# Low-profile lifting warehouse AGV

**Who needs it**
- Electronics factories whose carts are now pushed by hand between store and line.
- We build it; dealers sell, install and repair it.
- Volume: 1,500 a year.

**What it does**
- Drives under a cart, lifts it, carries it and sets it down elsewhere.
- Can turn on the spot under a raised cart while the cart keeps its heading.

**The carts (fixed)**
- 600 kg laden, 1,200 x 1,200 mm, with legs at the corners and 1,100 mm clear between them both ways.
- Flat underside, 425 mm above the floor, with a code at its centre.
- Centre of mass up to 1 m above the floor and 100 mm off the middle.

**Targets**
- At least 15 mm free under a standing cart; legs raised at least 30 mm, within 4 s.
- Turn a laden cart by 90 degrees within 3 s.
- 2 m/s laden, and a stop from there within 2 m.
- Cross floor joints 2 mm high.
- Own mass at most 180 kg, so that one person can push a dead vehicle clear.
- Other sites' carts stand lower, down to 350 mm. Dealers must be able to order a vehicle for them with the same chassis, drives and lift.

**The site (fixed)**
- Dry indoor floors with position codes, shared with people on foot.
- Charging stations with two sprung contacts, 88 mm apart and 171 mm above the floor. They push with 50 N together and give 48 V, 25 A.
- Static charge must drain to the floor.

**Duty and service**
- 8 hours a day, with charging allowed between trips.
- A dealer's technician changes a wheel drive or the battery on site without taking the lift apart.

**Standard**
- ISO 3691-4 for driverless trucks.

# The design

## What the cart dictates

The plate's top must lie below 410 mm when lowered and reach at least 455 mm. I set it at 403 with a stroke of 60: 22 mm free below the cart, then 38 mm of lift. So that it can turn between the legs, I keep the body's swept circle below 1,100 mm. Codes on the floor and under the cart keep the vertical axis free for two cameras, back to back.

I budget 150 kg for the vehicle. The pieces add up to about 159; with 5 kg for cables I size for 764 kg laden, or 7,500 N.

## Height from a riser

A tall body would reach the cart, but each other cart height would need a new body. A long lift from the body's top at 232 would need over 200 mm of stroke. So the body stays low, and a rigid welded riser, 152 mm tall, stands between turntable and load plate. For carts at 350 mm it becomes 77 mm tall and nothing below it changes.

A riser of 370 x 610 mm would hold the plate nearly to its edges, but it would come down over the covers to 8 mm and could trap a hand. So the riser is a drum 350 mm across, which stays over the gear guard at every heading. Only the plate comes down over the covers, and it stops 160 mm above them; an arm needs 120. The drum has 1.5 mm walls, a 168 mm core tube and six ribs.

The plate is 8 mm aluminium, about 10 kg; steel would weigh 29. In a 1.3 m/s² stop the weight of a cart set 100 mm off acts 176 mm from the middle, just past the drum's wall. Even if the plate's end took 5,900 × 176 / 420 = 2,470 N of it, 245 mm beyond the wall, 500 mm of the plate's width would see 113 MPa, and the alloy yields at 240.

## Wheels in the middle

Two driven wheels at mid-length let the body turn about its centre. Its corners, bumper included, sweep 997 mm. With the drive wheels at the rear casters' line the circle would be about 1,600 mm.

A 1.3 m/s² stop takes 764 × 1.3 = 993 N, so at friction 0.5 the drive wheels need 1,990 N on them. Springs that strong on a rigid frame would lift the empty vehicle, which weighs 1,610 N. Instead the load itself presses the wheels down. Each side has a 12 mm steel rocker with a drive wheel 160 mm ahead of its pivot and a caster 175 mm behind. A cross beam carries the two front casters. Three pivots hold the frame, so all six wheels follow the floor.

Laden, a drive wheel carries about 1,480 N and a caster 1,130 N. A small spring of about 185 N adds grip when empty. At a 2 mm joint the front casters, of 65 mm, need 2 × 1,130 × 0.368 = 830 N; the wheels grip with 1,480 N.

Starting at 0.5 m/s² takes 382 N plus about 150 N of rolling drag, or 24 Nm a wheel. A 750 W servo with a 15:1 hub reducer gives 33 Nm, and 2 m/s at 3,200 rpm on a 180 mm wheel. The reducer's own taper bearings carry the wheel.

## A lift around the cameras

A central column would block the cameras. Four upright screws would need a belt led round the cameras, two drive motors and the battery. I choose one horizontal ball screw that pulls a slide on four rail carriages. Four twin links, 140 mm long, rise from 30 to 68 degrees. Two half-length swing arms, pinned to the middles of the front links, make the deck rise straight.

Cart, deck and riser weigh about 6.4 kN. At the foot of the stroke the screw pulls 6.4 / tan 30° = 11 kN, and less above. The 400 W servo gives 1.27 Nm × 10 × 0.94 = 11.9 Nm at the screw, which pulls 13.5 kN through the 5 mm lead at an efficiency of 0.9. Each swing arm carries 11 / 2 / cos 30° = 6.4 kN; its 15 mm pins see 18 MPa in double shear. A 19 mm steel bar closes the pull between thrust housing and arm brackets, so that the aluminium base doesn't bend. A ball screw runs back, so the motor's brake holds the load.

## Turning the cart

A slewing ring with 150 outer teeth sits on the deck and leaves the middle open. The cart's inertia is 600 × (1.2² + 1.2²) / 12 = 144 kg m², so 1 rad/s² takes 144 Nm. The drive is rated at 230 Nm and 60 degrees a second. Nothing electric turns with the plate, so there is no slip ring.

## Making 1,500 a year

Frame, rockers and riser are mostly laser-cut and bent steel, welded, with the pivots and the riser's gear seat finished after welding. This needs no press tools. Hinge plates are faced to thickness, because their errors add up across each pin. Pins are ground C45, gears hobbed 42CrMo4. Shells, covers, panels and arches are moulded ABS, whose 3 degree lean lets the shells leave the mould. Tyres are polyurethane moulded onto aluminium hubs.

Motors, reducers, screw, rails, slewing ring, casters, battery, drivers, scanner, cameras and safety controller are bought.

## Stopping for people

A front scanner, contact strips in both bumpers and two stop buttons feed a safety controller. It brakes the wheels on a ramp, then sets the brakes, and cuts the motor torque 0.15 s later, so the lift is never without both.

## Cables, assembly and service

Battery power runs along the right web and the rear end's signals along the left, with free loops to rockers and deck. The lift is built on a bench and bolted into the frame; deck, skin, battery and electronics tray follow, then riser, covers and plate.

With the wheel off and the cables unplugged and untied, eight screws free a gearmotor, which draws out through the arch. Covers slide off under the plate; with the plate turned across, the battery lifts clear of the rear panel and draws out backwards under the plate's edge. A button behind the front flap frees wheels and turntable, with 24 V from a socket beside it if the battery is dead.

## Check against the brief

- **Cart height:** met, 22 mm free and 38 mm of lift, before tyres and cart give.
- **Lift time:** met; 69 mm of slide travel at 25 mm/s is 2.8 s.
- **Turning between legs:** met, 997 mm.
- **90 degree turn:** met, about 2.6 s at 1 rad/s².
- **Speed:** met, 2 m/s.
- **Stopping:** 2² / 2.6 + 0.2 = 1.74 m by calculation; to be tested on site floors. Braking forwards takes weight off the drive wheels, so a tall load set ahead is the worst case for grip: at friction 0.5 the wheels may slip before they reach 1.3 m/s². Two metres need 2² / 3.6 = 1.11 m/s²; if such a load can't hold that, the tyres or the pivots' place must change.
- **Floor joints:** met with a centred load, 830 N needed against 1,480 N. Missed from a standstill with the load 100 mm ahead: the front casters then need about 1,270 N, and the wheels grip with less than 1,200 N. Such a load must meet the joint rolling: at 0.3 m/s the vehicle brings 34 J, and the climb takes 3,450 N × 2 mm = 7 J. So after a stop against one the computer must make the vehicle turn round under the cart, drive off, turn back and take a run-up; the model has no such routine yet.
- **Load 100 mm off centre, 1 m up:** met on a straight path, because a laden vehicle never reverses. At rest and at 0.5 m/s² all wheels stay down. In a 1.3 m/s² stop while reversing, a load set to the rear would bring the resultant about 180 mm back, past the pivots at 160, and the front casters would lift. This is the price of the grip. Forwards the same stop brings it at most 180 mm ahead, and the front casters touch the floor 313 ahead. In a curve, with the load to the outside, such a stop brings it about 110 mm ahead and 120 mm to the side, onto the line between front and rear pivots; what the cross beam's buffers then hold must be worked out. The cart, 1,200 mm long over a vehicle of 940, also reaches 130 mm beyond the rear bumper, which can't feel whom the cart meets. So the safety controller bars reversing with the lift up, and the vehicle turns round under the cart instead. The lift counts as down only while its lower switch and its motor's encoder both say so. With the lift down the vehicle may reverse at a crawl, slow enough to stop within the bumper's give; tests must set the speed, and docking will take longer. How far the plate's overhang lets a cart lean in a stop is to be tested.
- **Mass:** met at about 164 kg with cables, though 9% over my budget. The release button never frees the lift's brake, so a vehicle that dies under a raised cart must be pushed together with it. At a floor joint that takes 830 N, too much for one person: a way to lower the lift by hand must be added before release.
- **Other cart heights:** missed so far. The riser alone gives the height, but the lower plate stops 85 mm above the covers, too close for an arm. A guard for this gap must be worked out before such a vehicle is released, and the model doesn't have one yet. Under the lower plate the battery can rise only 109 mm, too little to clear the rear panel, so there the plate's eight screws come out first.
- **Codes:** both cameras have a clear view; reading is to be tested.
- **Charging contacts:** met in place, 88 mm apart at 171 mm. The battery's 15 cells need about 54 V to fill, so the buyer must say whether the stations' 48 V is only nominal; if it isn't, the vehicle needs a step-up charger.
- **Static:** the casters conduct, but the path through painted joints and lined bushes is to be tested. The model has no earth straps past them, and a raised cart stands on plain NBR; straps and a conductive pad are needed.
- **8 hours:** to be tested. The 1.2 kWh battery gives 150 W on average, of which electronics take about 54 W and the released brakes up to 38 W. The 58 W left drive a laden vehicle, at 150 N × 2 m/s = 300 W, for less than a fifth of the time. Ten minutes at the charger return 0.2 kWh; how many it takes must be worked out from the site's trips, still to be asked of the buyer.
- **Service:** met for wheel drive and battery, which needs 172 mm of rise and has 184.
- **ISO 3691-4:** to be assessed. Backwards only the bumper watches, hence the limits on reversing. Nothing watches the sides and back of a turning cart, whose corners sweep 1,697 mm; a safeguard for them has to be designed. Both signals that tell the safety controller of a lowered lift come over one CAN bus, and the assessment must show whether that is sure enough.

design.py (build123d, millimetres) builds the pieces and their assembly, and ends with product, the parts list, where each made piece names the folder of its shop programs. Its other words: bodies: what moves as one, the first standing still; joins: how the copies of a body hold; joints: a tree, each at 0 in the pose drawn; stops: copies that meet at the end of a range; loops: pins that close a linkage; couples: gears, screws, belts and cables; rolls: how it runs on the floor; springs: their two ends; order: each copy with the way it comes from, and how far; show: about six seconds of the product at work; along: threaded on before the wire is fixed; bends: pressed aside as the other moves; carries: the load of its use; yearly: how many are made in a year; spec: the ratings, loads, sizes and flows of such a product; drives: what moves each axis; tools: tool points with their payload; harnesses: wires and cables with their ends, holds and runs, cut to length; tolerances: datums, sizes and fits that matter, by piece. Part 1 of 4:

FILE: design.py
"""Low-profile lifting warehouse AGV, 600 kg, with a riser under its load plate.

+y is forward and +x is the vehicle's right; the origin lies on the floor between the drive wheels.
Service needs no power: the unscrewed covers slide off lengthwise and bare fuses and boards; the button behind the front flap
frees wheels and turntable, and with the plate turned across, the battery lifts out. A wheel gearmotor draws out through its arch.
"""

import math
from functools import cache

from build123d import *


# Body in plan and in height
END_R, END_ANGLE, CORNER_R = 780, 18, 117
HALF_LENGTH = 460
HALF_WIDTH = CORNER_R + (END_R - CORNER_R) * math.sin(math.radians(END_ANGLE))
LEAN, WALL, SHELL_WALL, SEAM = 3, 3, 3.6, 0.3
CLEARANCE, SHELL_Z, BAND_Z, COVER_Z, TOP_Z = 25, 70, 108, 202, 232
SHOULDER_Z, SHOULDER_IN = 221, 30
FRONT_PANEL_Y, REAR_PANEL_Y, PANEL_DRAFT, BAND_R = 360, 396, 2, 8
FLANGE_W = 12
ARCH_R, ARCH_INNER_R, ARCH_DISH, ARCH_DEPTH = 128, 104, 12, 36
ARCH_SCREW_Y, ARCH_SCREW_Z = 143, 50
SKIRT_IN, SKIRT_T, SKIRT_TOP, SKIRT_FLAT, SKIRT_Y = 6, 3, 74, 4, 130
SKIRT_HOLE_D, SKIRT_HOLE_YS, SKIRT_HOLE_Z = 15, (195, 285), 46
BUMPER_Z, BEAD_R, BEAD_PITCH, BUMPER_OUT, BUMPER_WALL, BUMPER_Y = 43, 9.5, 16, 9.4, 3.5, 356
LIP_T, LIP_SCREW_Z, LIP_SCREWS, LIP_SCREW_ANGLE = 3, 65, 9, 4
SIDE_POST, END_POST, BAND_POST = (280, 130), (140, 400), (100, 415)
POST_W, POST_TAB, POST_HOLE, BRACKET_T = 24, 22, 9, 3
POST_REACH = POST_TAB - POST_HOLE + 2 * BRACKET_T
FRONT_BOSS_Z, REAR_BOSS_Z = 184, 118

# Fittings of the end panels
SLIT_W, SLIT_H, SLIT_Z = 490, 8, 119
LIGHT_ANGLE, LIGHT_W, LIGHT_Z0, LIGHT_T, LIGHT_WRAP = 57, 18, 112, 3.5, 12
LIGHT_Z, LIGHT_BOSS_PITCH, LIGHT_BOSS_H = 155, 64, 8
FRONT_STOP, STOP_CUP_D = (70, 420, 162), 68  # both heads stand more than their stroke out of the panel, and inside the bumper
REAR_STOP, REAR_CUP_D = (-238, -384, 160), 62
POWER_BUTTON, BUTTON_CUP_D = (-58, 448, 152), 24
FLAP_X, FLAP_Y, FLAP_W, FLAP_H, FLAP_T = -104, 432, 48, 36, 2.5
SERVICE_FITTINGS = {"reset": (-11, 7, 12), "release": (11, 7, 12), "rescue": (0, -9, 8)}  # place and thread behind the flap
GRILLE_X, GRILLE_Z, GRILLE_PITCH = 20, 138, 5
DISPLAY_ANGLE, DISPLAY_Z, DISPLAY_W, DISPLAY_H, DISPLAY_SUNK = 10.4, 161, 104, 62, 4
PORT_W, PORT_H, PORT_Z = 150, 44, 171

# Riser and load plate; the riser stays over the gear guard at every heading, so only the plate comes down over the covers, to 160
RISER_W, RISER_L, RISER_R, RISER_Z, RISER_H, RISER_T = 350, 350, 170, 240, 152, 1.5
RISER_FLOOR_T, RISER_TOP_T, RIB_T, RIB_ANGLE, RIB_REACH = 1.5, 6, 2, 60, 174
RISER_FLANGE_D, RISER_FLANGE_T, CORE_Z = 300, 8, 244
CORE_D, CORE_WALL = 168, 3
CORE_H = RISER_Z + RISER_H - RISER_TOP_T - CORE_Z
PLATE_W, PLATE_L, PLATE_END_R, PLATE_R, PLATE_T, PAD_T = 600, 840, 560, 90, 8, 3
PLATE_Z = RISER_Z + RISER_H
EYE_D, PLATE_PCD, PAD_PLUG_D = 116, 204, 25
LABEL_W, LABEL_L, LABEL_Y = 126, 88, 305

# Drive wheels
WHEEL_D, WHEEL_W, TYRE_T, WHEEL_X = 180, 50, 8, 266
AXLE_Z = WHEEL_D / 2
HUB_SEAT, HUB_FACE, HUB_PILOT, WHEEL_PCD = 34, 42, 40, 70
HUB_BOSS_D, HUB_RIM_D, HUB_COUNTERBORE = 96, 148, 15
CAP_L, CAP_W, CAP_T = 38, 19, 3

# Threads: coarse pitch, clearance hole, and the hole of a self-clinching nut
PITCH = {3: 0.5, 4: 0.7, 5: 0.8, 6: 1.0, 8: 1.25}
CLEAR = {3: 3.4, 4: 4.5, 5: 5.5, 6: 6.6, 8: 9}
CLINCH_HOLE = {4: 5.4, 5: 6.4}
DOWEL_D, ARM_DOWEL_D, DOWEL_L, TAB_PLAY, WASHER_T = 10, 6, 20, 0.2, 1

# Frame
FLOOR_T, WEB_T, WEB_X, FRAME_Z = 5, 6, 226, 165
FLOOR_Z = CLEARANCE + FLOOR_T
WEB_REAR, BULKHEAD_Y, HUMP_Z = -262, 307, 192
WELL_X, WELL_Y, WELL_T, WELL_R = 128, 268, 4, 5
TAB_W, TAB_H, WEB_TABS, BULKHEAD_TABS = 24, 4, (-170, 170), (-70, 70)
TIE_YS, HUMP_TIE_Y, TIE_BAR, MOUNT_H = (-205, -110, 105, 140), 40, 8, 4.5
VIEW_D = 80
STRUT_D, STRUT_Y, STRUT_Z = 16, -102, 138

# Suspension
# Laden, a drive wheel carries 1,480 N and a caster 1,130 N. All six stay down while 600 kg stand up to 210 beside or 190 behind
# the centre, or while a centred load with its mass 1 m up takes 2 m/s2 any way; the control keeps to 0.5 m/s2 in starts and curves.
PIVOT_Y, PIVOT_D, PIVOT_Z, SWING = -160, 25, AXLE_Z, 3
BOSS_D, BOSS_L, FORK_GAP, ROCKER_T = 42, 40, 44, 12
ROCKER_X = WEB_X + WEB_T + FORK_GAP / 2
BEAM_Y = BULKHEAD_Y + WEB_T + FORK_GAP / 2
STOP_ARM, STOP_D, STOP_L = 85, 16, FORK_GAP + WEB_T
STOP_HOLE = round(STOP_D + 4 * STOP_ARM * math.sin(math.radians(SWING / 2)), 1)
STOP_Y = PIVOT_Y - STOP_ARM
FRONT_CASTER_X, REAR_CASTER_X, CASTER_Y = 195, 236, BEAM_Y
CASTER_H, CASTER_D, CASTER_TRAIL, CASTER_HOLES, CASTER_ROOM = 96, 65, 22, 52, 130
CASTER_PAD_W, CASTER_PAD_T, NECK_H, NECK_R = 80, 10, 40, 16
BUFFER_X, BUFFER_D, BUFFER_H, BUFFER_GAP = 110, 30, 20, 2.5  # the cross beam swings 1.3 degrees freely, then against 320 Nm a degree
ROCKER_TOP, SPRING_L, SPRING_FREE, SPRING_D, SPRING_WIRE, GUIDE_FLANGE, GUIDE_H = 158, 44, 64, 20, 2.5, 3, 11
SPRING_TOP = ROCKER_TOP + SPRING_L + 2 * GUIDE_FLANGE
SPRING_SCREW_Y, SPRING_SCREW_Z, SPRING_REACH = 22, 176, 50
DRIVE_PILOT, DRIVE_PCD, DRIVE_FLANGE_D, DRIVE_FLANGE_T, DRIVE_RATIO = 108, 120, 132, 10, 15

# Lift
STROKE, LINK_L, LINK_ANGLE, LINK_X, LINK_YS = 60, 140, 30, 150, (73, -238)
LINK_RUN, LINK_RISE = LINK_L * math.cos(math.radians(LINK_ANGLE)), LINK_L * math.sin(math.radians(LINK_ANGLE))
TRAVEL = LINK_RUN - math.sqrt(LINK_L**2 - (LINK_RISE + STROKE) ** 2)
PLATE10, SKIM = 10, 0.5  # plate that stacks in a hinge or under the screw is face-milled on both sides, to 0.05
EYE_T, LINK_T, BAR_T, SLIDE_T = (stock - 2 * SKIM for stock in (20, 12, 20, PLATE10))
EYE_R, PIN_D, LINK_GAP, SEAT_H, SEAT_PITCH = 16, 15, EYE_T + 2.5, 27.5, 34
SEAT_L, SEAT_TAB, SEAT_PLAY = 50, 10, 0.3
BASE_Z, BASE_W, BASE_FRONT = FLOOR_Z + PLATE10, 420, 262
BAR_L, BAR_W = 352, 52
BAR_TOP = BASE_Z + BAR_T
RAIL_L, RAIL_PITCH, RAIL_H, BLOCK_YS, BLOCK_HOLES = 165, 60, 30, (92, -220), (32, 50)
RAIL_YS = tuple(y + 35 for y in BLOCK_YS)
RAIL_W, RAIL_SUNK, RAIL_PLAY = 20, 2, 0.2
RAIL_Z, GROOVE_W, GROOVE_X = BASE_Z - RAIL_SUNK, RAIL_W + RAIL_PLAY, LINK_X + RAIL_PLAY / 2
SLIDE_Z = RAIL_Z + RAIL_H
SLIDE_TOP, SLIDE_X, LAND_X = SLIDE_Z + SLIDE_T, 174, 126
CROSSHEAD_L, CROSSHEAD_YS, CROSSHEAD_T = 250, (68, 134), 25
CROSSHEAD_Z = SLIDE_Z - SKIM - CROSSHEAD_T
SCREW_Z = SLIDE_TOP + SEAT_H
DECK_Z, DECK_W, DECK_L, DECK_R = round(SCREW_Z + LINK_RISE + SEAT_H), 352, 452, 12
ARM_Y, ARM_SCREW_YS = LINK_YS[0] + LINK_RUN, (224, 250)
LEAD, NUT_PCD, NUT_BRACKET_L, NUT_BORE = 5, 51, 56, 40.6
TAIL_Y, TAIL_L, TAIL_SCREW_X, TAIL_FOOT = 48, 16, 28.5, 16
THRUST_Y, THRUST_L, THRUST_SCREW_X, THRUST_SCREW_Y, CAP_SCREW = 256, 48, 47, 16, 24
NUT_Y = THRUST_Y - THRUST_L - TRAVEL - NUT_BRACKET_L  # the nut bracket meets the thrust housing at the top of the stroke
THRUST_FOOT, TAPER_T, SHIM_T, MOTOR_PLATE_T = 17, 15.25, 1, 8
TAPER_DEPTH = 2 * TAPER_T + SHIM_T
MODULE, PINION_TEETH, GEAR_TEETH, RING_TEETH, GEAR_W, BACKLASH, SHAFT_STEP = 2, 25, 50, 150, 20, 0.12, 11.5
TURN_TEETH, TURN_PINION_W, TURN_STEP = 20, 27, 4
LIFT_MOTOR_ANGLE, TURN_MOTOR_ANGLE, LIFT_RATIO, TURN_RATIO = 8, -60, 5, 32
REDUCER_PILOT, REDUCER_PCD = 50, 70
DECK_TOP, RING_SUNK, RING_H, RING_SPIGOT = DECK_Z + PLATE10, 2, 28, 288
RING_PLAY = 0.16  # in its seats; it changes the mesh's backlash of 0.24 by 0.06 at most
RING_Z, RING_BORE, RACE_D, INNER_PCD, OUTER_PCD = DECK_TOP - RING_SUNK, 170, 230, 194, 266
GUARD_Z, GUARD_T, GUARD_H, GUARD_GAP, GUARD_SCREW_Y = 234.5, 2, 68, 3, 120
GUARD_W, GUARD_L, GUARD_CORNER = DECK_W + 2 * GUARD_T, DECK_L + 4 * GUARD_T, 2 * GUARD_T + 1
SWITCH_X, SWITCH_YS, SWITCH_H, ZERO_SWITCH, ZERO_Z, ZERO_L = -185, (142, 198), 38, polar(168, 130), RISER_Z - 2.5, 50
ZERO_HOLE = 24  # IEC 60947-5-2 free zone of an M8 sensor that isn't flush

# Electrics
CAMERA_Y, CAMERA_Z = -42, 128
SCANNER_Y, SCANNER_Z = 384, SLIT_Z - 62
CHARGE_Y, CONTACT_X = -425, 44
BATTERY_W, BATTERY_L, BATTERY_H, BATTERY_Y, BATTERY_EAR_X, BATTERY_EAR_YS = 244, 158, 178, -319, 128, (-283, -382)
TRAY_T, TRAY_Y, TRAY_L, TRAY_W = 3, 294, 124, 552
BOARD_X, BOARD_W, BOARD_L, BOARD_T, BOARD_Z = 88, 150, 110, 1.6, FRAME_Z + 10
DRIVER_X, DRIVER_W, DRIVER_L, DRIVER_H = 230, 80, 94, 32
COMPUTER, RESISTOR, SPEAKER, CONTACTOR, CONTACTOR_H = (175, 80), (288, 258), (88, 378), (199, -185), 54

UP, DOWN, RIGHT, LEFT, AHEAD, ASTERN = (0, 0, 1), (0, 0, -1), (1, 0, 0), (-1, 0, 0), (0, 1, 0), (0, -1, 0)
SIDES = (1, -1)
ON = (Align.CENTER, Align.CENTER, Align.MIN)
UNDER = (Align.CENTER, Align.CENTER, Align.MAX)
CUT = Mode.SUBTRACT
TURNED = Rot(0, 0, 180)


def tan(angle):
    return math.tan(math.radians(angle))


def polar(radius, angle):
    return radius * math.cos(math.radians(angle)), radius * math.sin(math.radians(angle))


def bolt_circle(diameter, count, start=0):
    return [polar(diameter / 2, start + 360 * k / count) for k in range(count)]


def corners(x, y):
    return [(x, y), (-x, y), (x, -y), (-x, -y)]


def at(x, y, z, way=UP):
    """A place whose z points along way; if that is level, its y points up."""
    return Plane((x, y, z), RIGHT if abs(way[2]) == 1 else Vector(UP).cross(Vector(way)), way).location


def under(points, z=0):
    return [at(x, y, z, DOWN) for x, y in points]


def over(points, z):
    return [at(x, y, z) for x, y in points]


def area(x0, x1, y0, y1, radius=0, mode=Mode.ADD):
    with Locations(((x0 + x1) / 2, (y0 + y1) / 2)):
        if radius:
            RectangleRounded(abs(x1 - x0), abs(y1 - y0), radius, mode=mode)
        else:
            Rectangle(abs(x1 - x0), abs(y1 - y0), mode=mode)


def outline(*points, mode=Mode.ADD):
    turn = sum(a[0] * b[1] - b[0] * a[1] for a, b in zip(points, points[1:] + points[:1]))
    Polygon(*(points if turn > 0 else points[::-1]), align=None, mode=mode)


def circles(points, diameter, mode=CUT):
    with Locations(*points):
        Circle(diameter / 2, mode=mode)


def block(x0, x1, y0, y1, z0, z1, mode=Mode.ADD):
    with Locations(((x0 + x1) / 2, (y0 + y1) / 2, (z0 + z1) / 2)):
        Box(abs(x1 - x0), abs(y1 - y0), abs(z1 - z0), mode=mode)


def disc(diameter, z0, z1, points=((0, 0),), mode=Mode.ADD):
    with Locations(*[(x, y, (z0 + z1) / 2) for x, y in points]):
        Cylinder(diameter / 2, abs(z1 - z0), mode=mode)


def drilled(places, diameter, depth):
    with Locations(*places):
        Cylinder(diameter / 2, depth, align=UNDER, mode=CUT)


def tapped(places, size, depth):
    """Blind threads, with the core drilled three pitches deeper."""
    drilled(places, size, depth)
    drilled(places, size - PITCH[size], depth + 3 * PITCH[size])


def countersunk(places, size, depth):
    """Seats for ISO 10642 heads."""
    drilled(places, CLEAR[size], depth)
    with Locations(*places):
        Cone(size / 2, 1.12 * size, 0.62 * size, align=UNDER, mode=CUT)


def revolved(profile):
    """A round body about z from its (radius, z) corners."""
    with BuildPart() as body:
        with BuildSketch(Plane.XZ):
            outline(*profile)
        revolve(axis=Axis.Z)
    return body.part


def bent(course, thickness, width):
    """A strip that starts along x on z = 0; its course is flats and (angle, inner radius) bends, positive upward."""
    with BuildPart() as strip:
        place = Location()
        for leg in course:
            section = place * Plane.YZ.location * Pos(0, thickness / 2) * Face.make_rect(width, thickness)
            if isinstance(leg, tuple):
                angle, radius = leg
                height = radius + thickness if angle > 0 else -radius
                revolve(section, Axis((0, 0, height), (0, -angle, 0)).located(place), abs(angle))
                place = place * Pos(0, 0, height) * Rot(0, -angle, 0) * Pos(0, 0, -height)
            else:
                extrude(section, leg)
                place = place * Pos(leg, 0, 0)
    return strip.part


def half_frame(width, length, radius, thickness):
    """The course of a strip round one end of a rounded rectangle, with a gap for the seam."""
    corner = (90, radius - thickness)
    return [length / 2 - radius, corner, width - 2 * radius, corner, length / 2 - radius - 0.5]


# ---------------------------------------------------------------- Skin


def lean(z, inward=0):
    """A point of a section through the skin: how far out from the plan's outline, and how high."""
    return -(z - SHELL_Z) * tan(LEAN) - inward, z


def end_y(x, z, inward=0):
    return HALF_LENGTH - END_R + math.sqrt((END_R + lean(z, inward)[0]) ** 2 - x**2)


END_CENTRE = Vector(0, HALF_LENGTH - END_R)
CORNER_CENTRE = END_CENTRE + polar(END_R - CORNER_R, 90 - END_ANGLE)


def rim(out=0, flat=0):
    """The front half of the plan's outline; rolled strip keeps a flat between corner and end."""
    radius, mirrored = CORNER_R + out, lambda p: Vector(-p.X, p.Y)
    a, b, c = (CORNER_CENTRE + polar(radius, angle) for angle in (0, 36, 90 - END_ANGLE))
    d = c + polar(flat, 180 - END_ANGLE)
    with BuildLine() as line:
        Line((a.X, 0), a)
        ThreePointArc(a, b, c)
        if flat:
            Line(c, d)
        ThreePointArc(d, (0, d.Y + d.X * tan(END_ANGLE / 2)), mirrored(d))
        if flat:
            Line(mirrored(d), mirrored(c))
        ThreePointArc(mirrored(c), mirrored(b), mirrored(a))
        Line(mirrored(a), (-a.X, 0))
    return line.wire()


def wrapped(section, flat=0):
    """A section (out, z), as a sketch or as its corners, led round the front half of the body."""
    if isinstance(section, list):
        section = Face(Wire.make_polygon(section))
    with BuildPart() as band:
        sweep(Pos(HALF_WIDTH, 0, 0) * Plane.XZ.location * section, rim(flat=flat))
    return band.part


def beyond(inward):
    """All that lies outside the leaning wall, from so far under its face."""
    return wrapped([lean(0, inward), (80, 0), (80, 300), lean(300, inward)])


def on_wall(centre, radius, angle, z):
    """A place on the outside of the leaning wall."""
    point = centre + polar(radius + lean(z)[0], angle)
    return at(point.X, point.Y, z, (*polar(1, angle), tan(LEAN)))


LIGHTS = [on_wall(Vector(s * CORNER_CENTRE.X, CORNER_CENTRE.Y), CORNER_R, 90 - s * (90 - LIGHT_ANGLE), LIGHT_Z) for s in SIDES]
DISPLAY = on_wall(END_CENTRE, END_R, 90 - DISPLAY_ANGLE, DISPLAY_Z) * Pos(0, 0, -DISPLAY_SUNK)
LIGHT_CAPS = [place * Pos(0, SHOULDER_Z - LIGHT_Z, 0) * Rot(-32, 0, 0) for place in LIGHTS]
FLAP = at(FLAP_X, FLAP_Y, POWER_BUTTON[2], AHEAD)
SERVICE = {name: FLAP * Pos(x, y) for name, (x, y, _) in SERVICE_FITTINGS.items()}
ARCHES = [at(s * (HALF_WIDTH + lean(AXLE_Z)[0]), 0, AXLE_Z, (s, 0, tan(LEAN))) for s in SIDES]


def panel_edge(y, z):
    return y - (z - BAND_Z) * tan(PANEL_DRAFT), z


def panel_room(y, z=BAND_Z, flared=False):
    """What an end panel takes out of its shell; flared, it rounds the band's top corner too."""
    top = [(y - 30, 300), (y - 30, COVER_Z + SEAM), panel_edge(y, COVER_Z + SEAM)] if flared else [panel_edge(y, 300)]
    with BuildPart() as room:
        with BuildSketch(Plane.YZ) as sketch:
            outline(panel_edge(y, z), (600, z), (600, 300), *top)
            fillet([v for v in sketch.vertices() if abs(v.X - y) < 10 and v.Y < 299], BAND_R)
        extrude(amount=500, both=True)
    return room.part


def funnel(place, width, height, radius, depth, way=AHEAD, draft=2):
    """A rounded outline on a place, which widens with the mould's draft along a way."""
    grow = depth * tan(draft)
    with BuildPart() as body:
        with BuildSketch(Plane(place)):
            RectangleRounded(width, height, radius)
        with BuildSketch(Plane(Pos(Vector(way) * depth) * place)):
            RectangleRounded(width + 2 * grow, height + 2 * grow, radius + grow)
        loft(ruled=True)
    return body.part


def shell(panel_y):
    with BuildPart() as part:
        add(wrapped([lean(SHELL_Z), lean(COVER_Z), lean(COVER_Z, FLANGE_W), lean(COVER_Z - WALL, FLANGE_W),
                     lean(COVER_Z - WALL, SHELL_WALL), lean(SHELL_Z, SHELL_WALL)]))
        add(panel_room(panel_y, flared=True), mode=CUT)
        ledge = wrapped([lean(BAND_Z - WALL, 1), lean(BAND_Z, 1), lean(BAND_Z, FLANGE_W), lean(BAND_Z - WALL, FLANGE_W)])
        add(ledge.split(Plane.XZ.offset(-panel_y - BAND_R - 1), Keep.BOTTOM))
        with BuildSketch(Plane.XY.offset(COVER_Z)):  # lugs on the side posts
            for s in SIDES:
                area(s * (SIDE_POST[0] - 11), s * (HALF_WIDTH - 12), SIDE_POST[1] - 16, SIDE_POST[1] + 16, 5)
            circles(corners(*SIDE_POST)[:2], 6)
        extrude(amount=-WALL)
        with BuildSketch(Plane.XY.offset(BAND_Z)):  # lugs on the band posts
            for s in SIDES:
                area(s * (BAND_POST[0] - 14), s * (BAND_POST[0] + 14), BAND_POST[1] - 10, HALF_LENGTH - 12, 4)
            circles(corners(*BAND_POST)[:2], 6)
        extrude(amount=-WALL)
        add(wheel_room(), mode=CUT)
    return part.part


def wheel_room():
    """The opening for a wheel arch, right through the body."""
    with BuildPart() as room:
        with BuildSketch(Plane.YZ):
            y, z = polar(ARCH_R, 1)
            foot = y + (AXLE_Z + z) * tan(1)
            with BuildLine():
                ThreePointArc((y, AXLE_Z + z), (0, AXLE_Z + ARCH_R), (-y, AXLE_Z + z))
                Polyline((-y, AXLE_Z + z), (-foot, 0), (foot, 0), (y, AXLE_Z + z))
            make_face()
        extrude(amount=500, both=True)
    return room.part


def make_front_shell():
    return shell(FRONT_PANEL_Y)


def make_rear_shell():
    return shell(REAR_PANEL_Y)


def crown(inward, z):
    """The cover's front half as a solid from height z, so far under its face."""
    top, shoulder = (-SHOULDER_IN - inward / 4, TOP_Z - inward), lean(SHOULDER_Z - 0.6 * inward, inward)
    with BuildSketch() as section:
        outline((-70, z), lean(z, inward), shoulder, top, (-70, top[1]))
        fillet(section.vertices().sort_by_distance((*shoulder, 0))[0], 9 - inward)
        fillet(section.vertices().sort_by_distance((*top, 0))[0], 12 - inward)
    with BuildPart() as body:
        add(wrapped(section.face()))
        extrude(Pos(0, 0, z) * Face(rim(-60).close()), top[1] - z, UP)
    return body.part


POCKETS = [(x, y, COVER_Z) for x, y in corners(*SIDE_POST)[:2]] + [(x, y, COVER_Z - WALL) for x, y in corners(*END_POST)[:2]]


def pocket(x, y, z, grow=0, top=TOP_Z):
    """A screw pocket of a cover whose underside lies at z."""
    floor = z + WALL - grow
    radius = lambda height: 8 + grow - (TOP_Z - height) * tan(2)
    return Solid.make_cone(radius(floor), radius(top), top - floor, Plane((x, y, floor)))


def make_cover():
    with BuildPart() as part:
        add(crown(0, COVER_Z))
        add(crown(WALL, COVER_Z - 1), mode=CUT)
        block(-400, 400, -1, SEAM, 0, 300, CUT)
        add(wheel_room(), mode=CUT)
        add(funnel(Pos(0, 0, TOP_Z - WALL - 1), GUARD_W + 2 * GUARD_GAP, GUARD_L + 2 * GUARD_GAP, 8, 6, UP), mode=CUT)
        for x, y, z in POCKETS:
            add(pocket(x, y, z, WALL, TOP_Z - 2))
            add(pocket(x, y, z, 0, TOP_Z + 1), mode=CUT)
            disc(6, z, z + WALL, [(x, y)], CUT)
    return part.part


def cup(x, y, z, diameter, grow=0):
    """A round recess of an end panel with its floor at y."""
    return Solid.make_cone(diameter / 2 + grow, diameter / 2 + grow + 70 * tan(2), 70, Plane(at(x, y - grow, z, AHEAD)))


def panel(panel_y, boss_z, hollows):
    """An end panel with its two screw bosses and the backs of its recesses."""
    low, high, seat = BAND_Z + SEAM, COVER_Z - SEAM, END_POST[1] + POST_REACH
    bosses = [at(s * END_POST[0], seat, boss_z, AHEAD) for s in SIDES]
    with BuildPart() as part:
        add(hollows)
        with Locations(*bosses):
            Cone(3.8, 4.3, 30, align=ON)
        add(beyond(WALL / 2), mode=CUT)
        wall = wrapped([lean(low + WALL * tan(1)), lean(high - WALL * tan(1)), lean(high, WALL), lean(low, WALL)])
        add(wall & panel_room(panel_y + SEAM))
        with Locations(*bosses):
            Cone(1.5, 1.25, round(end_y(END_POST[0], boss_z, WALL + 1) - seat), align=ON, mode=CUT)
    return part.part


def flap_recess(grow=0):
    return funnel(FLAP * Pos(0, 0, -grow), FLAP_W + 2 * grow, FLAP_H + 2 * grow, 4 + grow, 30)


def front_recesses(grow=0):
    return [cup(*FRONT_STOP, STOP_CUP_D, grow), cup(*POWER_BUTTON, BUTTON_CUP_D, grow), flap_recess(grow)]


def make_front_panel():
    grille = [(0, 0), *bolt_circle(2 * GRILLE_PITCH, 6), *bolt_circle(4 * GRILLE_PITCH, 12)]
    with BuildPart() as part:
        add(panel(FRONT_PANEL_Y, FRONT_BOSS_Z, front_recesses(WALL)))
        add(front_recesses(), mode=CUT)
        drilled([at(*FRONT_STOP, AHEAD)], 22.3, WALL)  # IEC 60947-5-1 hole for a 22 mm button
        drilled([at(*POWER_BUTTON, AHEAD)], 16.2, WALL)  # IEC 60947-5-1 hole for a 16 mm button
        for name, (_, _, thread) in SERVICE_FITTINGS.items():
            drilled([SERVICE[name]], thread + 0.2, WALL)
        drilled([at(GRILLE_X + x, HALF_LENGTH, GRILLE_Z + z, AHEAD) for x, z in grille], 2.5, 12)  # lets the speaker's sound out
        add(funnel(at(0, 405, SLIT_Z, AHEAD), SLIT_W, SLIT_H - 1, 3, 60, draft=1), mode=CUT)
        for place in LIGHTS:
            add(funnel(Pos(0, -10, 0) * place * Pos(0, 0, -WALL / 2), 11, LIGHT_BOSS_PITCH + 10, 3, 16, draft=1), mode=CUT)
    return part.part


def make_service_flap():
    """A rubber bung with a lip to pull it by; drawn free, 0.4 larger than its recess."""
    with BuildPart() as part:
        add(flap_recess(0.2) - beyond(0))
        add(funnel(FLAP * Pos(0, FLAP_H / 2 - 1.5, 30), FLAP_W - 12, 1.6, 0.7, 22, ASTERN, 1) - beyond(-FLAP_T))
        add(flap_recess(-FLAP_T) - beyond(FLAP_T), mode=CUT)
        block(-200, 0, 0, FLAP_Y + 5, 0, 300, CUT)
    return part.part


def display_recess(grow=0):
    return funnel(DISPLAY * Pos(0, 0, -grow), DISPLAY_W + 1.6 + 2 * grow, DISPLAY_H + 1 + 2 * grow, 3 + grow, 20)


REAR_CUP = (-REAR_STOP[0], -REAR_STOP[1], REAR_STOP[2])


def rear_recesses(grow=0):
    return [cup(*REAR_CUP, REAR_CUP_D, grow), display_recess(grow)]


def make_rear_panel():
    """Built facing +y, like the front one."""
    with BuildPart() as part:
        add(panel(REAR_PANEL_Y, REAR_BOSS_Z, rear_recesses(WALL)))
        add(rear_recesses(), mode=CUT)
        drilled([at(*REAR_CUP, AHEAD)], 22.3, WALL)  # IEC 60947-5-1 hole for a 22 mm button
        add(funnel(Pos(0, -4, 0) * DISPLAY, DISPLAY_W - 8, DISPLAY_H - 8, 2, 6), mode=CUT)
        add(funnel(at(0, 440, PORT_Z, AHEAD), PORT_W, PORT_H, 6, 20), mode=CUT)
    return part.part


def arched(section, foot):
    """A section (radius, z) led over the wheel and down both sides."""
    face = Plane.XZ * Face(Wire.make_polygon(section))
    with BuildPart() as body:
        revolve(face, Axis.Z, 180)
        extrude(face, foot, ASTERN)
        extrude(TURNED * face, foot, ASTERN)
    return body.part


ARCH_FOOT = AXLE_Z - 36
ARCH_EARS = [ARCHES[0].inverse() * at(HALF_WIDTH - SKIRT_IN, s * ARCH_SCREW_Y, ARCH_SCREW_Z, RIGHT) for s in SIDES]


def make_wheel_arch():
    outer, inner = ARCH_R - SEAM, ARCH_INNER_R
    with BuildPart() as part:
        add(arched([(outer - 0.2, 0), (outer - 4, 0), (inner, -ARCH_DISH), (inner + 1.2, -ARCH_DEPTH), (inner + 3.2, -ARCH_DEPTH),
                    (inner + 3.6, -ARCH_DISH - 1.4), (outer - 3.3, -WALL), (outer - WALL, -9), (outer, -9)], ARCH_FOOT))
        for s, ear in zip(SIDES, ARCH_EARS):
            with BuildSketch(Plane(ear)):
                outline((s * (outer - 1 - ARCH_SCREW_Y), -12), (s * 9, -9), (s * 9, 9), (s * (outer - 1 - ARCH_SCREW_Y), 12))
                Circle(CLEAR[5] / 2, mode=CUT)
            extrude(amount=2.5)
    return part.part


def make_light_lens():
    with BuildPart() as part:
        with BuildSketch(Plane.XY.offset(-1)):
            area(-LIGHT_W / 2, LIGHT_W / 2, LIGHT_Z0 - LIGHT_Z, SHOULDER_Z - LIGHT_Z, 3)
        extrude(amount=LIGHT_T + 1, taper=3)
        chamfer(part.edges().group_by(Axis.Z)[-1], 1.5)
        corner = Solid.make_cone(CORNER_R, CORNER_R + lean(300)[0], 300 - SHELL_Z, Plane(CORNER_CENTRE + (0, 0, SHELL_Z)))
        add(LIGHTS[0].inverse() * corner, mode=CUT)
        block(-LIGHT_W, LIGHT_W, COVER_Z - SEAM - LIGHT_Z, 100, -10, 10, CUT)
        with Locations(*[(0, s * LIGHT_BOSS_PITCH / 2, -LIGHT_BOSS_H) for s in SIDES]):
            Cone(3, 3.2, LIGHT_BOSS_H + 1, align=ON)
            Cone(1.25, 1.1, LIGHT_BOSS_H, align=ON, mode=CUT)
    return part.part


def make_light_cap():
    """The light's top, which wraps over the shoulder; it is parted from the lens to come off with the cover."""
    centre = LIGHT_CAPS[0].inverse() * Pos(CORNER_CENTRE) * Rot(0, 0, LIGHT_ANGLE)
    slope = (TOP_Z - SHOULDER_Z) / (SHOULDER_IN + lean(SHOULDER_Z)[0])
    foot, knee = Vector(lean(COVER_Z + SEAM, -LIGHT_T)), Vector(lean(SHOULDER_Z + 0.7 * LIGHT_T, -LIGHT_T))
    tip = knee + Vector(-1, slope) * LIGHT_WRAP
    runout = tip + polar(10, 210)
    with BuildPart() as part:
        with BuildSketch(Plane(centre * Pos(CORNER_R, 0, 0) * Plane.XZ.location)) as sketch:
            outline(*[tuple(point)[:2] for point in (foot, knee, tip, runout)], (runout.X, foot.Y))
            fillet(sketch.vertices().sort_by_distance(knee)[0], 12)
        extrude(amount=LIGHT_W / 2, both=True)
        chamfer([edge for edge in part.edges() if abs(edge.center().X) > 1 and edge.center().Z > -6], 1.5)
        extrude(Pos(0, 0, -11) * Face.make_rect(LIGHT_W - 0.02, 80), 20, taper=0.6, mode=Mode.INTERSECT)
        add(LIGHT_CAPS[0].inverse() * crown(0, COVER_Z - 1), mode=CUT)
    return part.part


def beads(inward, back):
    """The bumper's double bead, so far under its face, from its back at that offset."""
    with BuildSketch() as section:
        for s in SIDES:
            z, radius, out = BUMPER_Z + s * BEAD_PITCH / 2, BEAD_R - inward, BUMPER_OUT - BEAD_R
            circles([(out, z)], 2 * radius, Mode.ADD)
            area(-30, out, z - radius, z + radius)
        area(-30, BUMPER_OUT - 5 - inward, BUMPER_Z - BEAD_PITCH / 2, BUMPER_Z + BEAD_PITCH / 2)
        area(-40, back, 0, 100, mode=CUT)
    return wrapped(section.face(), SKIRT_FLAT).split(Plane.XZ.offset(-BUMPER_Y - inward), Keep.BOTTOM)


SKIRT_END_R = END_R - SKIRT_IN - SKIRT_FLAT / tan(END_ANGLE)
SKIRT_END_CENTRE = END_CENTRE + (0, SKIRT_FLAT / math.sin(math.radians(END_ANGLE)))
BUMPER_SCREWS = [Pos(SKIRT_END_CENTRE) * Rot(0, 0, (k - LIP_SCREWS // 2) * LIP_SCREW_ANGLE) * at(0, SKIRT_END_R + LIP_T, LIP_SCREW_Z, AHEAD)
                 for k in range(LIP_SCREWS)]


def make_bumper():
    low, high = BUMPER_Z + BEAD_PITCH / 2, SHELL_Z - 0.5
    lip = wrapped([(-SKIRT_IN, low), (LIP_T - SKIRT_IN, low), (LIP_T - SKIRT_IN, high), (-SKIRT_IN, high)], SKIRT_FLAT)
    with BuildPart() as part:
        add(beads(0, -SKIRT_IN))
        add(lip.split(Plane.XZ.offset(-BUMPER_Y), Keep.BOTTOM))
        add(beads(BUMPER_WALL, -SKIRT_IN - 2), mode=CUT)  # room for the contact strip
        drilled([place * Pos(0, 0, 1) for place in BUMPER_SCREWS], CLEAR[3], LIP_T + 2)
    return part.part


# ---------------------------------------------------------------- Riser and load plate

RISER_COURSE = half_frame(RISER_W, RISER_L, RISER_R, RISER_T)


RISER_WALL = Plane((RISER_W / 2, 0, RISER_Z + RISER_H / 2), AHEAD, LEFT).location


def make_riser_wall():
    """Notched at its foot, to keep the zero switch's free zone clear above the hole in the floor."""
    with BuildPart() as part:
        add(bent(RISER_COURSE, RISER_T, RISER_H))
        drilled([RISER_WALL.inverse() * at(*ZERO_SWITCH, RISER_Z + 12)], ZERO_HOLE, 24)
    return part.part


def plate_outline():
    with BuildSketch() as sketch:
        Rectangle(PLATE_W, PLATE_L + 10)
        for s in SIDES:
            circles([(0, s * (PLATE_L / 2 - PLATE_END_R))], 2 * PLATE_END_R, Mode.INTERSECT)
        fillet([v for v in sketch.vertices() if abs(v.X) > PLATE_W / 2 - 1], PLATE_R)
        Circle(EYE_D / 2, mode=CUT)
    return sketch.sketch


PLATE_SCREWS = bolt_circle(PLATE_PCD, 8, 22.5)  # between the riser's ribs


def make_load_plate():
    with BuildPart() as part:
        extrude(plate_outline(), PLATE_T)
        countersunk([(x, y, PLATE_T) for x, y in PLATE_SCREWS], 6, PLATE_T)
    return part.part


def make_top_pad():
    with BuildPart() as part:
        with BuildSketch():
            add(plate_outline())
            circles(PLATE_SCREWS, PAD_PLUG_D + 1)
            area(-LABEL_W / 2, LABEL_W / 2, LABEL_Y - LABEL_L / 2, LABEL_Y + LABEL_L / 2, 3, CUT)  # window for the type plate
        extrude(amount=PAD_T)
    return part.part


def make_pad_plug():
    with BuildPart() as part:
        disc(PAD_PLUG_D, 0, PAD_T)
    return part.part


# ---------------------------------------------------------------- Drive wheels

HUB_R = WHEEL_D / 2 - TYRE_T
HUB_BACK = [(71, 0), (70, 1), (70, HUB_SEAT - 4), (66, HUB_SEAT), (HUB_PILOT / 2 + 0.5, HUB_SEAT), (HUB_PILOT / 2, HUB_SEAT + 0.5),
            (HUB_PILOT / 2, HUB_SEAT + 4), (0, HUB_SEAT + 4)]
HUB_FRONT = [(0, WHEEL_W), (HUB_BOSS_D / 2, WHEEL_W), (HUB_BOSS_D / 2, HUB_FACE), (HUB_RIM_D / 2, HUB_FACE), (HUB_RIM_D / 2, WHEEL_W),
             (HUB_R - 1, WHEEL_W), (HUB_R, WHEEL_W - 1)]
WHEEL_SCREWS = bolt_circle(WHEEL_PCD, 6)


def make_wheel_hub():
    with BuildPart() as part:
        add(revolved(HUB_BACK + HUB_FRONT + [(HUB_R, 1), (HUB_R - 1, 0)]))
        disc(CLEAR[8], HUB_SEAT, HUB_FACE, WHEEL_SCREWS, CUT)
        disc(HUB_COUNTERBORE, HUB_FACE, WHEEL_W, WHEEL_SCREWS, CUT)
    return part.part


def make_tyre():
    with BuildPart() as part:
        disc(WHEEL_D, 1, WHEEL_W - 1)
        fillet(part.edges().filter_by(GeomType.CIRCLE), 5)
        disc(2 * HUB_R, 0, WHEEL_W, mode=CUT)
    return part.part


def make_hub_cap():
    with BuildPart() as part:
        with BuildSketch():
            SlotOverall(CAP_L, CAP_W)
        extrude(amount=CAP_T, taper=3)
        fillet(part.edges().group_by(Axis.Z)[-1], 1.2)
    return part.part


# ---------------------------------------------------------------- Inside of the riser

RISER_SCREWS = bolt_circle(OUTER_PCD, 12, 15)
RISER_DRAINS, RISER_HUB_D = bolt_circle(186, 4, 45), 204  # the riser drains here after its wash, and is clamped here on the mill
RIB_ANGLES = tuple(range(0, 360, RIB_ANGLE))


def make_riser_flange():
    """Its recess, milled after welding, is the flat seat and the pilot of the gear ring."""
    hub, pilot, seat = RISER_HUB_D / 2, (RING_SPIGOT + RING_PLAY) / 2, RISER_FLANGE_T - RING_SUNK
    with BuildPart() as part:
        with BuildSketch():
            Circle(RISER_FLANGE_D / 2)
            Circle(CORE_D / 2 - 8, mode=CUT)
            circles(RISER_SCREWS + RISER_DRAINS, CLEAR[8])
        extrude(amount=RISER_FLANGE_T)
        add(revolved([(hub, seat), (pilot, seat), (pilot, RISER_FLANGE_T - 0.5), (pilot + 0.5, RISER_FLANGE_T), (hub, RISER_FLANGE_T)]), mode=CUT)
    return part.part


def make_riser_floor():
    with BuildPart() as part:
        with BuildSketch():
            RectangleRounded(RISER_W - 2 * RISER_T, RISER_L - 2 * RISER_T, RISER_R - RISER_T)
            Circle(RISER_FLANGE_D / 2 + TAB_PLAY / 2, mode=CUT)
            circles([ZERO_SWITCH], ZERO_HOLE)  # the zero switch sees this hole, which lies clear of the ribs, once a turn
        extrude(amount=RISER_FLOOR_T)
    return part.part


def make_riser_core():
    with BuildPart() as part:
        disc(CORE_D, 0, CORE_H)
        disc(CORE_D - 2 * CORE_WALL, 0, CORE_H, mode=CUT)
    return part.part


def make_riser_rib():
    with BuildPart() as part:
        with BuildSketch():
            area(CORE_D / 2, RIB_REACH - 4, 0, CORE_H)
            area(RISER_FLANGE_D / 2 + 4, RIB_REACH - 4, RISER_Z + RISER_FLOOR_T - CORE_Z, 0)
            circles([(127, CORE_H / 2)], 40)
        extrude(amount=RIB_T)
    return part.part


def make_riser_top():
    with BuildPart() as part:
        with BuildSketch() as sketch:
            RectangleRounded(RISER_W - 2 * RISER_T, RISER_L - 2 * RISER_T, RISER_R - RISER_T)
            RectangleRounded(RISER_W - 34, RISER_L - 34, RISER_R - 17, mode=CUT)
            Circle(PLATE_PCD / 2 + 13)
            for angle in RIB_ANGLES[:3]:
                Rectangle(2 * RIB_REACH - 10, 20, rotation=angle)
            Circle(CORE_D / 2 - 10, mode=CUT)
            circles(PLATE_SCREWS, 6)
        extrude(amount=RISER_TOP_T)
    return part.part


# ---------------------------------------------------------------- Frame

CASTERS = corners(FRONT_CASTER_X, CASTER_Y)[:2] + corners(REAR_CASTER_X, CASTER_Y)[2:]
BUFFERS = [(s * BUFFER_X, BEAM_Y) for s in SIDES]
BASE_SCREWS = [(s * 196, y) for s in SIDES for y in (-230, -70, 70, 170, 245)]
BATTERY_SCREWS = [(s * BATTERY_EAR_X, y) for s in SIDES for y in BATTERY_EAR_YS]
SCANNER_FEET = [(s * 40, SCANNER_Y + 15) for s in SIDES]
CHEEK_X, CHEEK_Y = ROCKER_X + FORK_GAP / 2, BEAM_Y + FORK_GAP / 2
COMPUTER_EARS = [(COMPUTER[0] + y, COMPUTER[1] + z) for y, z in corners(61, 25)]
RESISTOR_EARS = [(RESISTOR[0], RESISTOR[1] + s * 55) for s in SIDES]
CONTACTOR_EARS = [(CONTACTOR[0], CONTACTOR[1] + s * 25) for s in SIDES]
SPEAKER_EARS = [(SPEAKER[0] + s * 31, SPEAKER[1]) for s in SIDES]


def make_floor():
    with BuildPart() as part:
        with BuildSketch():
            half = Face(rim(-SKIRT_IN, SKIRT_FLAT).close())
            add([half, TURNED * half])
            for s in SIDES:
                area(s * (WEB_X + WEB_T), s * 400, -78, 70, 6, CUT)
                area(s * (WHEEL_X - 5), s * 400, -92, 92, 6, CUT)
            circles(CASTERS, CASTER_ROOM)
            Circle(VIEW_D / 2 + 4, mode=CUT)
            with Locations((0, BATTERY_Y)):
                RectangleRounded(BATTERY_W - 50, BATTERY_L - 50, 30, mode=CUT)  # the battery shuts this window
            with Locations(*[(s * (WEB_X + WEB_T / 2), y) for s in SIDES for y in WEB_TABS], *[(s * (CHEEK_X + WEB_T / 2), PIVOT_Y) for s in SIDES]):
                Rectangle(WEB_T + TAB_PLAY, TAB_W + TAB_PLAY, mode=CUT)
            with Locations(*[(x, BULKHEAD_Y + WEB_T / 2) for x in BULKHEAD_TABS], (0, CHEEK_Y + WEB_T / 2)):
                Rectangle(TAB_W + TAB_PLAY, WEB_T + TAB_PLAY, mode=CUT)
            circles(BASE_SCREWS + BATTERY_SCREWS + SCANNER_FEET, 5)
            circles(SPEAKER_EARS + RESISTOR_EARS, 4)
            circles(BUFFERS, 6)
        extrude(amount=FLOOR_T)
    return part.part


def make_web():
    """Drawn in the vehicle's y and z."""
    with BuildPart() as part:
        with BuildSketch() as sketch:
            outline((WEB_REAR, FLOOR_Z), (WELL_Y, FLOOR_Z), (WELL_Y, FRAME_Z), (85, FRAME_Z), (50, HUMP_Z), (-50, HUMP_Z),
                    (-85, FRAME_Z), (WEB_REAR, FRAME_Z))
            fillet([v for v in sketch.vertices() if v.Y > 100 and v.X < 200], 12)
            area(-63, 63, 0, AXLE_Z + 64, 24, CUT)  # the drive gearmotor passes here
            for y in WEB_TABS:
                area(y - TAB_W / 2, y + TAB_W / 2, FLOOR_Z - TAB_H, FLOOR_Z)
            with Locations(*[(y, FRAME_Z - TIE_BAR - 3) for y in TIE_YS], (HUMP_TIE_Y, HUMP_Z - TIE_BAR - 3)):
                SlotOverall(14, 6, mode=CUT)
            circles([(PIVOT_Y, PIVOT_Z)], PIVOT_D)
            circles([(STOP_Y, PIVOT_Z)], CLEAR[8])
            circles([(STRUT_Y, STRUT_Z)], CLEAR[6])
            circles([(s * SPRING_SCREW_Y, SPRING_SCREW_Z) for s in SIDES], 6)
            circles(COMPUTER_EARS, 4)
        extrude(amount=WEB_T)
    return part.part


def make_web_strut():
    """Holds the webs upright, with 1.3 kN, against the rockers that bear outside them."""
    with BuildPart() as part:
        disc(STRUT_D, -WEB_X, WEB_X)
        tapped([at(0, 0, WEB_X), at(0, 0, -WEB_X, DOWN)], 6, 16)
    return part.part


def make_bulkhead():
    with BuildPart() as part:
        with BuildSketch():
            area(-WELL_X, WELL_X, FLOOR_Z, FRAME_Z)
            for x in BULKHEAD_TABS:
                area(x - TAB_W / 2, x + TAB_W / 2, FLOOR_Z - TAB_H, FLOOR_Z)
            circles([(0, PIVOT_Z)], PIVOT_D)
            circles([(-STOP_ARM, PIVOT_Z)], CLEAR[8])
        extrude(amount=WEB_T)
    return part.part


WELL_COURSE = [WEB_X - WELL_X - WELL_R, (90, WELL_R), BULKHEAD_Y - WELL_Y - WELL_R]


def make_caster_well():
    """Ties the bulkhead to a web, round a front caster."""
    return bent(WELL_COURSE, WELL_T, FRAME_Z - FLOOR_Z)


def make_cheek():
    """The outer leg of a fork: it carries the far ends of the pivot pin and of the stop sleeve."""
    tail = -STOP_ARM - 18
    with BuildPart() as part:
        with BuildSketch() as sketch:
            outline((tail, FLOOR_Z), (14, FLOOR_Z), (26, FLOOR_Z + 30), (26, PIVOT_Z + 29), (tail, PIVOT_Z + 17))  # clear of a side post's foot
            fillet([v for v in sketch.vertices() if v.Y > FLOOR_Z + 1], 18)
            area(-68, -26, FLOOR_Z + 18, PIVOT_Z + 4, 15, CUT)
            circles([(-STOP_ARM, PIVOT_Z)], STOP_D + 0.4)
            area(-TAB_W / 2, TAB_W / 2, FLOOR_Z - TAB_H, FLOOR_Z)
            circles([(0, PIVOT_Z)], PIVOT_D)
        extrude(amount=WEB_T)
    return part.part


SKIRT_H = SKIRT_TOP - FLOOR_Z
SKIRT_SIDE = [CORNER_CENTRE.Y - SKIRT_Y, (90 - END_ANGLE, CORNER_R - SKIRT_IN - SKIRT_T), SKIRT_FLAT]
SKIRT_COURSE = SKIRT_SIDE + [(2 * END_ANGLE, SKIRT_END_R - SKIRT_T)] + SKIRT_SIDE[::-1]
SKIRT = Plane((HALF_WIDTH - SKIRT_IN, SKIRT_Y, FLOOR_Z + SKIRT_H / 2), AHEAD, LEFT).location


def make_front_skirt():
    with BuildPart() as part:
        add(bent(SKIRT_COURSE, SKIRT_T, SKIRT_H))
        drilled([SKIRT.inverse() * at(s * HALF_WIDTH, ARCH_SCREW_Y, ARCH_SCREW_Z, (s, 0, 0)) for s in SIDES], CLINCH_HOLE[5], 12)
        drilled([SKIRT.inverse() * at(0, HALF_LENGTH, BUMPER_Z, AHEAD)], 9, 12)  # for the contact strip's lead
        drilled([SKIRT.inverse() * place for place in BUMPER_SCREWS], 3, 12)
    return part.part


def make_rear_skirt():
    with BuildPart() as part:
        add(make_front_skirt())
        drilled([SKIRT.inverse() * at(s * HALF_WIDTH, y, SKIRT_HOLE_Z, (s, 0, 0)) for s in SIDES for y in SKIRT_HOLE_YS], SKIRT_HOLE_D, 12)
    return part.part


def post_course(top):
    return [POST_TAB, (-90, BRACKET_T), top - FLOOR_Z - 4 * BRACKET_T, (-90, BRACKET_T), 14]


TALL_POST_COURSE, BAND_POST_COURSE = post_course(COVER_Z - WALL), post_course(BAND_Z - WALL)
TRAY_LUG_COURSE = [POST_TAB, (-90, BRACKET_T), POST_TAB]


def post(course):
    with BuildPart() as part:
        add(bent(course, BRACKET_T, POST_W))
        disc(CLINCH_HOLE[5], 0, BRACKET_T, [(POST_HOLE, 0)], CUT)
    return part.part


def post_at(x, y, z, angle):
    """A post with its nut at x, y and its top at z; its leg lies toward the angle."""
    return Pos(x, y, z - BRACKET_T) * Rot(0, 0, angle) * Pos(-POST_HOLE, 0, 0)


def make_tall_post():
    with BuildPart() as part:
        add(post(TALL_POST_COURSE))
        drilled([at(POST_HOLE + POST_REACH, 0, z - COVER_Z + WALL + BRACKET_T, RIGHT) for z in (FRONT_BOSS_Z, REAR_BOSS_Z)], 4.2, BRACKET_T)
    return part.part


def make_band_post():
    return post(BAND_POST_COURSE)


def make_tray_lug():
    return post(TRAY_LUG_COURSE)


# ---------------------------------------------------------------- Suspension

DRIVE_SCREWS = bolt_circle(DRIVE_PCD, 8, 22.5)
CASTER_SCREWS = corners(CASTER_HOLES / 2, CASTER_HOLES / 2)
PAD_TOP = CASTER_H + CASTER_PAD_T

def make_rocker():
    """Drawn in the vehicle's y and z. Its tail lies across the caster's pad, 18 from the swivel's axis."""
    nose, neck, tail, crest = DRIVE_FLANGE_D / 2, 60 - CASTER_Y, -CASTER_Y - 28, PAD_TOP + NECK_H
    with BuildPart() as part:
        with BuildSketch() as sketch:
            outline((nose, CLEARANCE), (nose, ROCKER_TOP), (-30, ROCKER_TOP), (-105, 124), (-200, 124), (neck + 10, crest), (neck - 30, crest),
                    (tail, 120), (tail, PAD_TOP), (neck, PAD_TOP), (neck + 10, 62), (-95, 58), (-35, CLEARANCE))
            fillet([v for v in sketch.vertices() if tail + 1 < v.X < STOP_Y and v.Y < PAD_TOP + 1], NECK_R)
            fillet([v for v in sketch.vertices() if v.X > STOP_Y or v.Y > crest - 1], 42)
            circles([(0, AXLE_Z)], DRIVE_PILOT)  # H8 pilot of the hub reducer; the whole motor passes it
            circles([(y, AXLE_Z + z) for y, z in DRIVE_SCREWS], 6)
            circles([(PIVOT_Y, PIVOT_Z)], BOSS_D + TAB_PLAY)
            circles([(STOP_Y, PIVOT_Z)], STOP_HOLE)
        extrude(amount=ROCKER_T)
        tapped([at(0, ROCKER_TOP, ROCKER_T / 2, AHEAD)], 5, 8)
    return part.part


def make_cross_beam():
    belly, neck, tip = FLOOR_Z + BUFFER_H + BUFFER_GAP, FRONT_CASTER_X - 57, FRONT_CASTER_X + 34
    with BuildPart() as part:
        with BuildSketch() as sketch:
            outline((0, 60), (70, 60), (BUFFER_X - BUFFER_D / 2, belly), (BUFFER_X + BUFFER_D / 2, belly), (neck, PAD_TOP), (tip, PAD_TOP), (tip, 118),
                    (neck + 15, 136), (neck - 15, 136), (70, 124), (0, 124))
            fillet(sketch.vertices().sort_by_distance((neck, PAD_TOP, 0))[0], NECK_R)
            mirror(about=Plane.YZ)
            circles([(0, PIVOT_Z)], BOSS_D + TAB_PLAY)
            circles([(s * STOP_ARM, PIVOT_Z) for s in SIDES], STOP_HOLE)
        extrude(amount=ROCKER_T)
    return part.part


def make_caster_pad():
    with BuildPart() as part:
        with BuildSketch():
            RectangleRounded(CASTER_PAD_W, CASTER_PAD_W, 8)
            circles(CASTER_SCREWS, CLEAR[8])
        extrude(amount=CASTER_PAD_T)
    return part.part


def sleeve_profile(outer, bore, length, edge=0.5):
    """The outside and the bore of a sleeve with all four edges broken."""
    return ([(outer / 2 - edge, length), (outer / 2, length - edge), (outer / 2, edge), (outer / 2 - edge, 0)],
            [(bore / 2 + edge, 0), (bore / 2, edge), (bore / 2, length - edge), (bore / 2 + edge, length)])


def sleeve(*sizes):
    outside, bore = sleeve_profile(*sizes)
    return revolved(outside + bore)


def make_pivot_boss():
    return sleeve(BOSS_D, PIVOT_D + 3, BOSS_L, 1)  # H7 for ISO 3547 bushes


def pin_profile(diameter, grip, play, seat, groove, width):
    """A pin from its tip to its head at z = 0: a DIN 471 groove, an f7 journal, and a press seat that keeps it from turning."""
    r, tight, head, clip = diameter / 2 - 0.02, diameter / 2 + 0.02, diameter / 2 + 2, grip + play
    tip = clip + width + 2.5
    return [(r - 1, tip), (r, tip - 1), (r, clip + width), (groove / 2, clip + width), (groove / 2, clip), (r, clip), (r, seat),
            (tight, seat), (tight, 0), (head, 0), (head, -2.5), (head - 0.5, -3)]


PIVOT_GRIP, LINK_GRIP = FORK_GAP + 2 * WEB_T, LINK_GAP + 2 * LINK_T
PIVOT_PLAY, LINK_PLAY = 0.8, 0.2
PIVOT_PIN = pin_profile(PIVOT_D, PIVOT_GRIP, PIVOT_PLAY, WEB_T, 23.9, 1.3)
LINK_PIN = pin_profile(PIN_D, LINK_GRIP, LINK_PLAY, LINK_T - 1, 14.3, 1.1)


def pin(profile):
    return revolved([(0, profile[0][1]), *profile, (0, profile[-1][1])])


def make_pivot_pin():
    return pin(PIVOT_PIN)


def make_stop_sleeve():
    return sleeve(STOP_D, CLEAR[8], STOP_L)


SPRING_GUIDE = [(6.3, GUIDE_H), (7, GUIDE_H - 0.7), (7, GUIDE_FLANGE), (SPRING_D / 2, GUIDE_FLANGE), (SPRING_D / 2, 0)]


def make_spring_guide():
    return revolved([(CLEAR[5] / 2, GUIDE_H), *SPRING_GUIDE, (CLEAR[5] / 2, 0)])


def ring(outer, bore, width):
    with BuildPart() as part:
        disc(outer, 0, width)
        disc(bore, 0, width, mode=CUT)
    return part.part


def make_preload_spring():
    return ring(SPRING_D, SPRING_D - 2 * SPRING_WIRE, SPRING_L)


SPRING_BRACKET_T, SPRING_BRACKET_W = 5, 64
SPRING_COURSE = [FORK_GAP / 2 + SPRING_REACH - 2 * SPRING_BRACKET_T, (-90, SPRING_BRACKET_T), SPRING_TOP - SPRING_SCREW_Z + 5]


def make_spring_bracket():
    """Seats the spring; its tip backs the crown of the wheel arch."""
    with BuildPart() as part:
        add(bent(SPRING_COURSE, SPRING_BRACKET_T, SPRING_BRACKET_W))
        disc(5, 0, SPRING_BRACKET_T, [(SPRING_REACH, 0)], CUT)
        drilled([at(SPRING_REACH + FORK_GAP / 2, s * SPRING_SCREW_Y, SPRING_SCREW_Z - SPRING_TOP, RIGHT) for s in SIDES], CLEAR[6], SPRING_BRACKET_T)
    return part.part


# ---------------------------------------------------------------- Lift and turntable

RAILS = [(s * LINK_X, y) for y in RAIL_YS for s in SIDES]
BLOCKS = [(s * LINK_X, y) for y in BLOCK_YS for s in SIDES]
LOWER_PINS = [(s * LINK_X, y) for y in LINK_YS for s in SIDES]
UPPER_PINS = [(x, y + LINK_RUN) for x, y in LOWER_PINS]
RAIL_SCREWS = [(x, y + k * RAIL_PITCH) for x, y in RAILS for k in (-1, 0, 1)]
BLOCK_SCREWS = [(x + u, y + v) for x, y in BLOCKS for u, v in corners(BLOCK_HOLES[0] / 2, BLOCK_HOLES[1] / 2)]
LOWER_SEAT_SCREWS = [(x, y + s * SEAT_PITCH / 2) for x, y in LOWER_PINS for s in SIDES]
UPPER_SEAT_SCREWS = [(x, y + s * SEAT_PITCH / 2) for x, y in UPPER_PINS for s in SIDES]
TWINS = (LINK_GAP / 2, -LINK_GAP / 2 - LINK_T)
ARM_SCREWS = [(s * LINK_X + u + LINK_T / 2, y) for s in SIDES for u in TWINS for y in ARM_SCREW_YS]
ARM_DOWELS = [(x, sum(ARM_SCREW_YS) / 2) for x, _ in ARM_SCREWS[::2]]
THRUST_DOWELS = [(s * THRUST_SCREW_X, THRUST_Y - THRUST_L / 2) for s in SIDES]
THRUST_SCREWS = [(x, y + s * THRUST_SCREW_Y) for x, y in THRUST_DOWELS for s in SIDES]
NUT_DOWELS = [(s * 29, NUT_Y + 25) for s in SIDES]
NUT_BRACKET_SCREWS = [(x, y + s * 16) for x, y in NUT_DOWELS for s in SIDES]
SLIDE_CLAMPS = NUT_BRACKET_SCREWS + [(s * 100, -165) for s in SIDES]  # the holes that hold the slide plate on the mill
NUT_SCREWS = [polar(NUT_PCD / 2, angle) for angle in (0, 45, 135, 180, 225, 315)]  # DIN 69051 nut flange
TAIL_SCREWS = [(s * TAIL_SCREW_X, TAIL_Y + TAIL_L / 2) for s in SIDES]
CAMERA_FEET = [(s * 15, CAMERA_Y - 21) for s in SIDES]
SWITCH_SCREWS = [(SWITCH_X, y + s * 14) for y in SWITCH_YS for s in SIDES]
LIFT_MOTOR = polar(MODULE * (PINION_TEETH + GEAR_TEETH) / 2, LIFT_MOTOR_ANGLE)
TURN_MOTOR = polar(MODULE * (TURN_TEETH + RING_TEETH) / 2, TURN_MOTOR_ANGLE)
REDUCER_SCREWS = bolt_circle(REDUCER_PCD, 4, 45)
RING_SCREWS = bolt_circle(INNER_PCD, 12, 15)
GUARD_SCREWS = [at(x, y, DECK_Z + PLATE10 / 2, (x, 0, 0)) for x, y in corners(GUARD_W / 2, GUARD_SCREW_Y)]
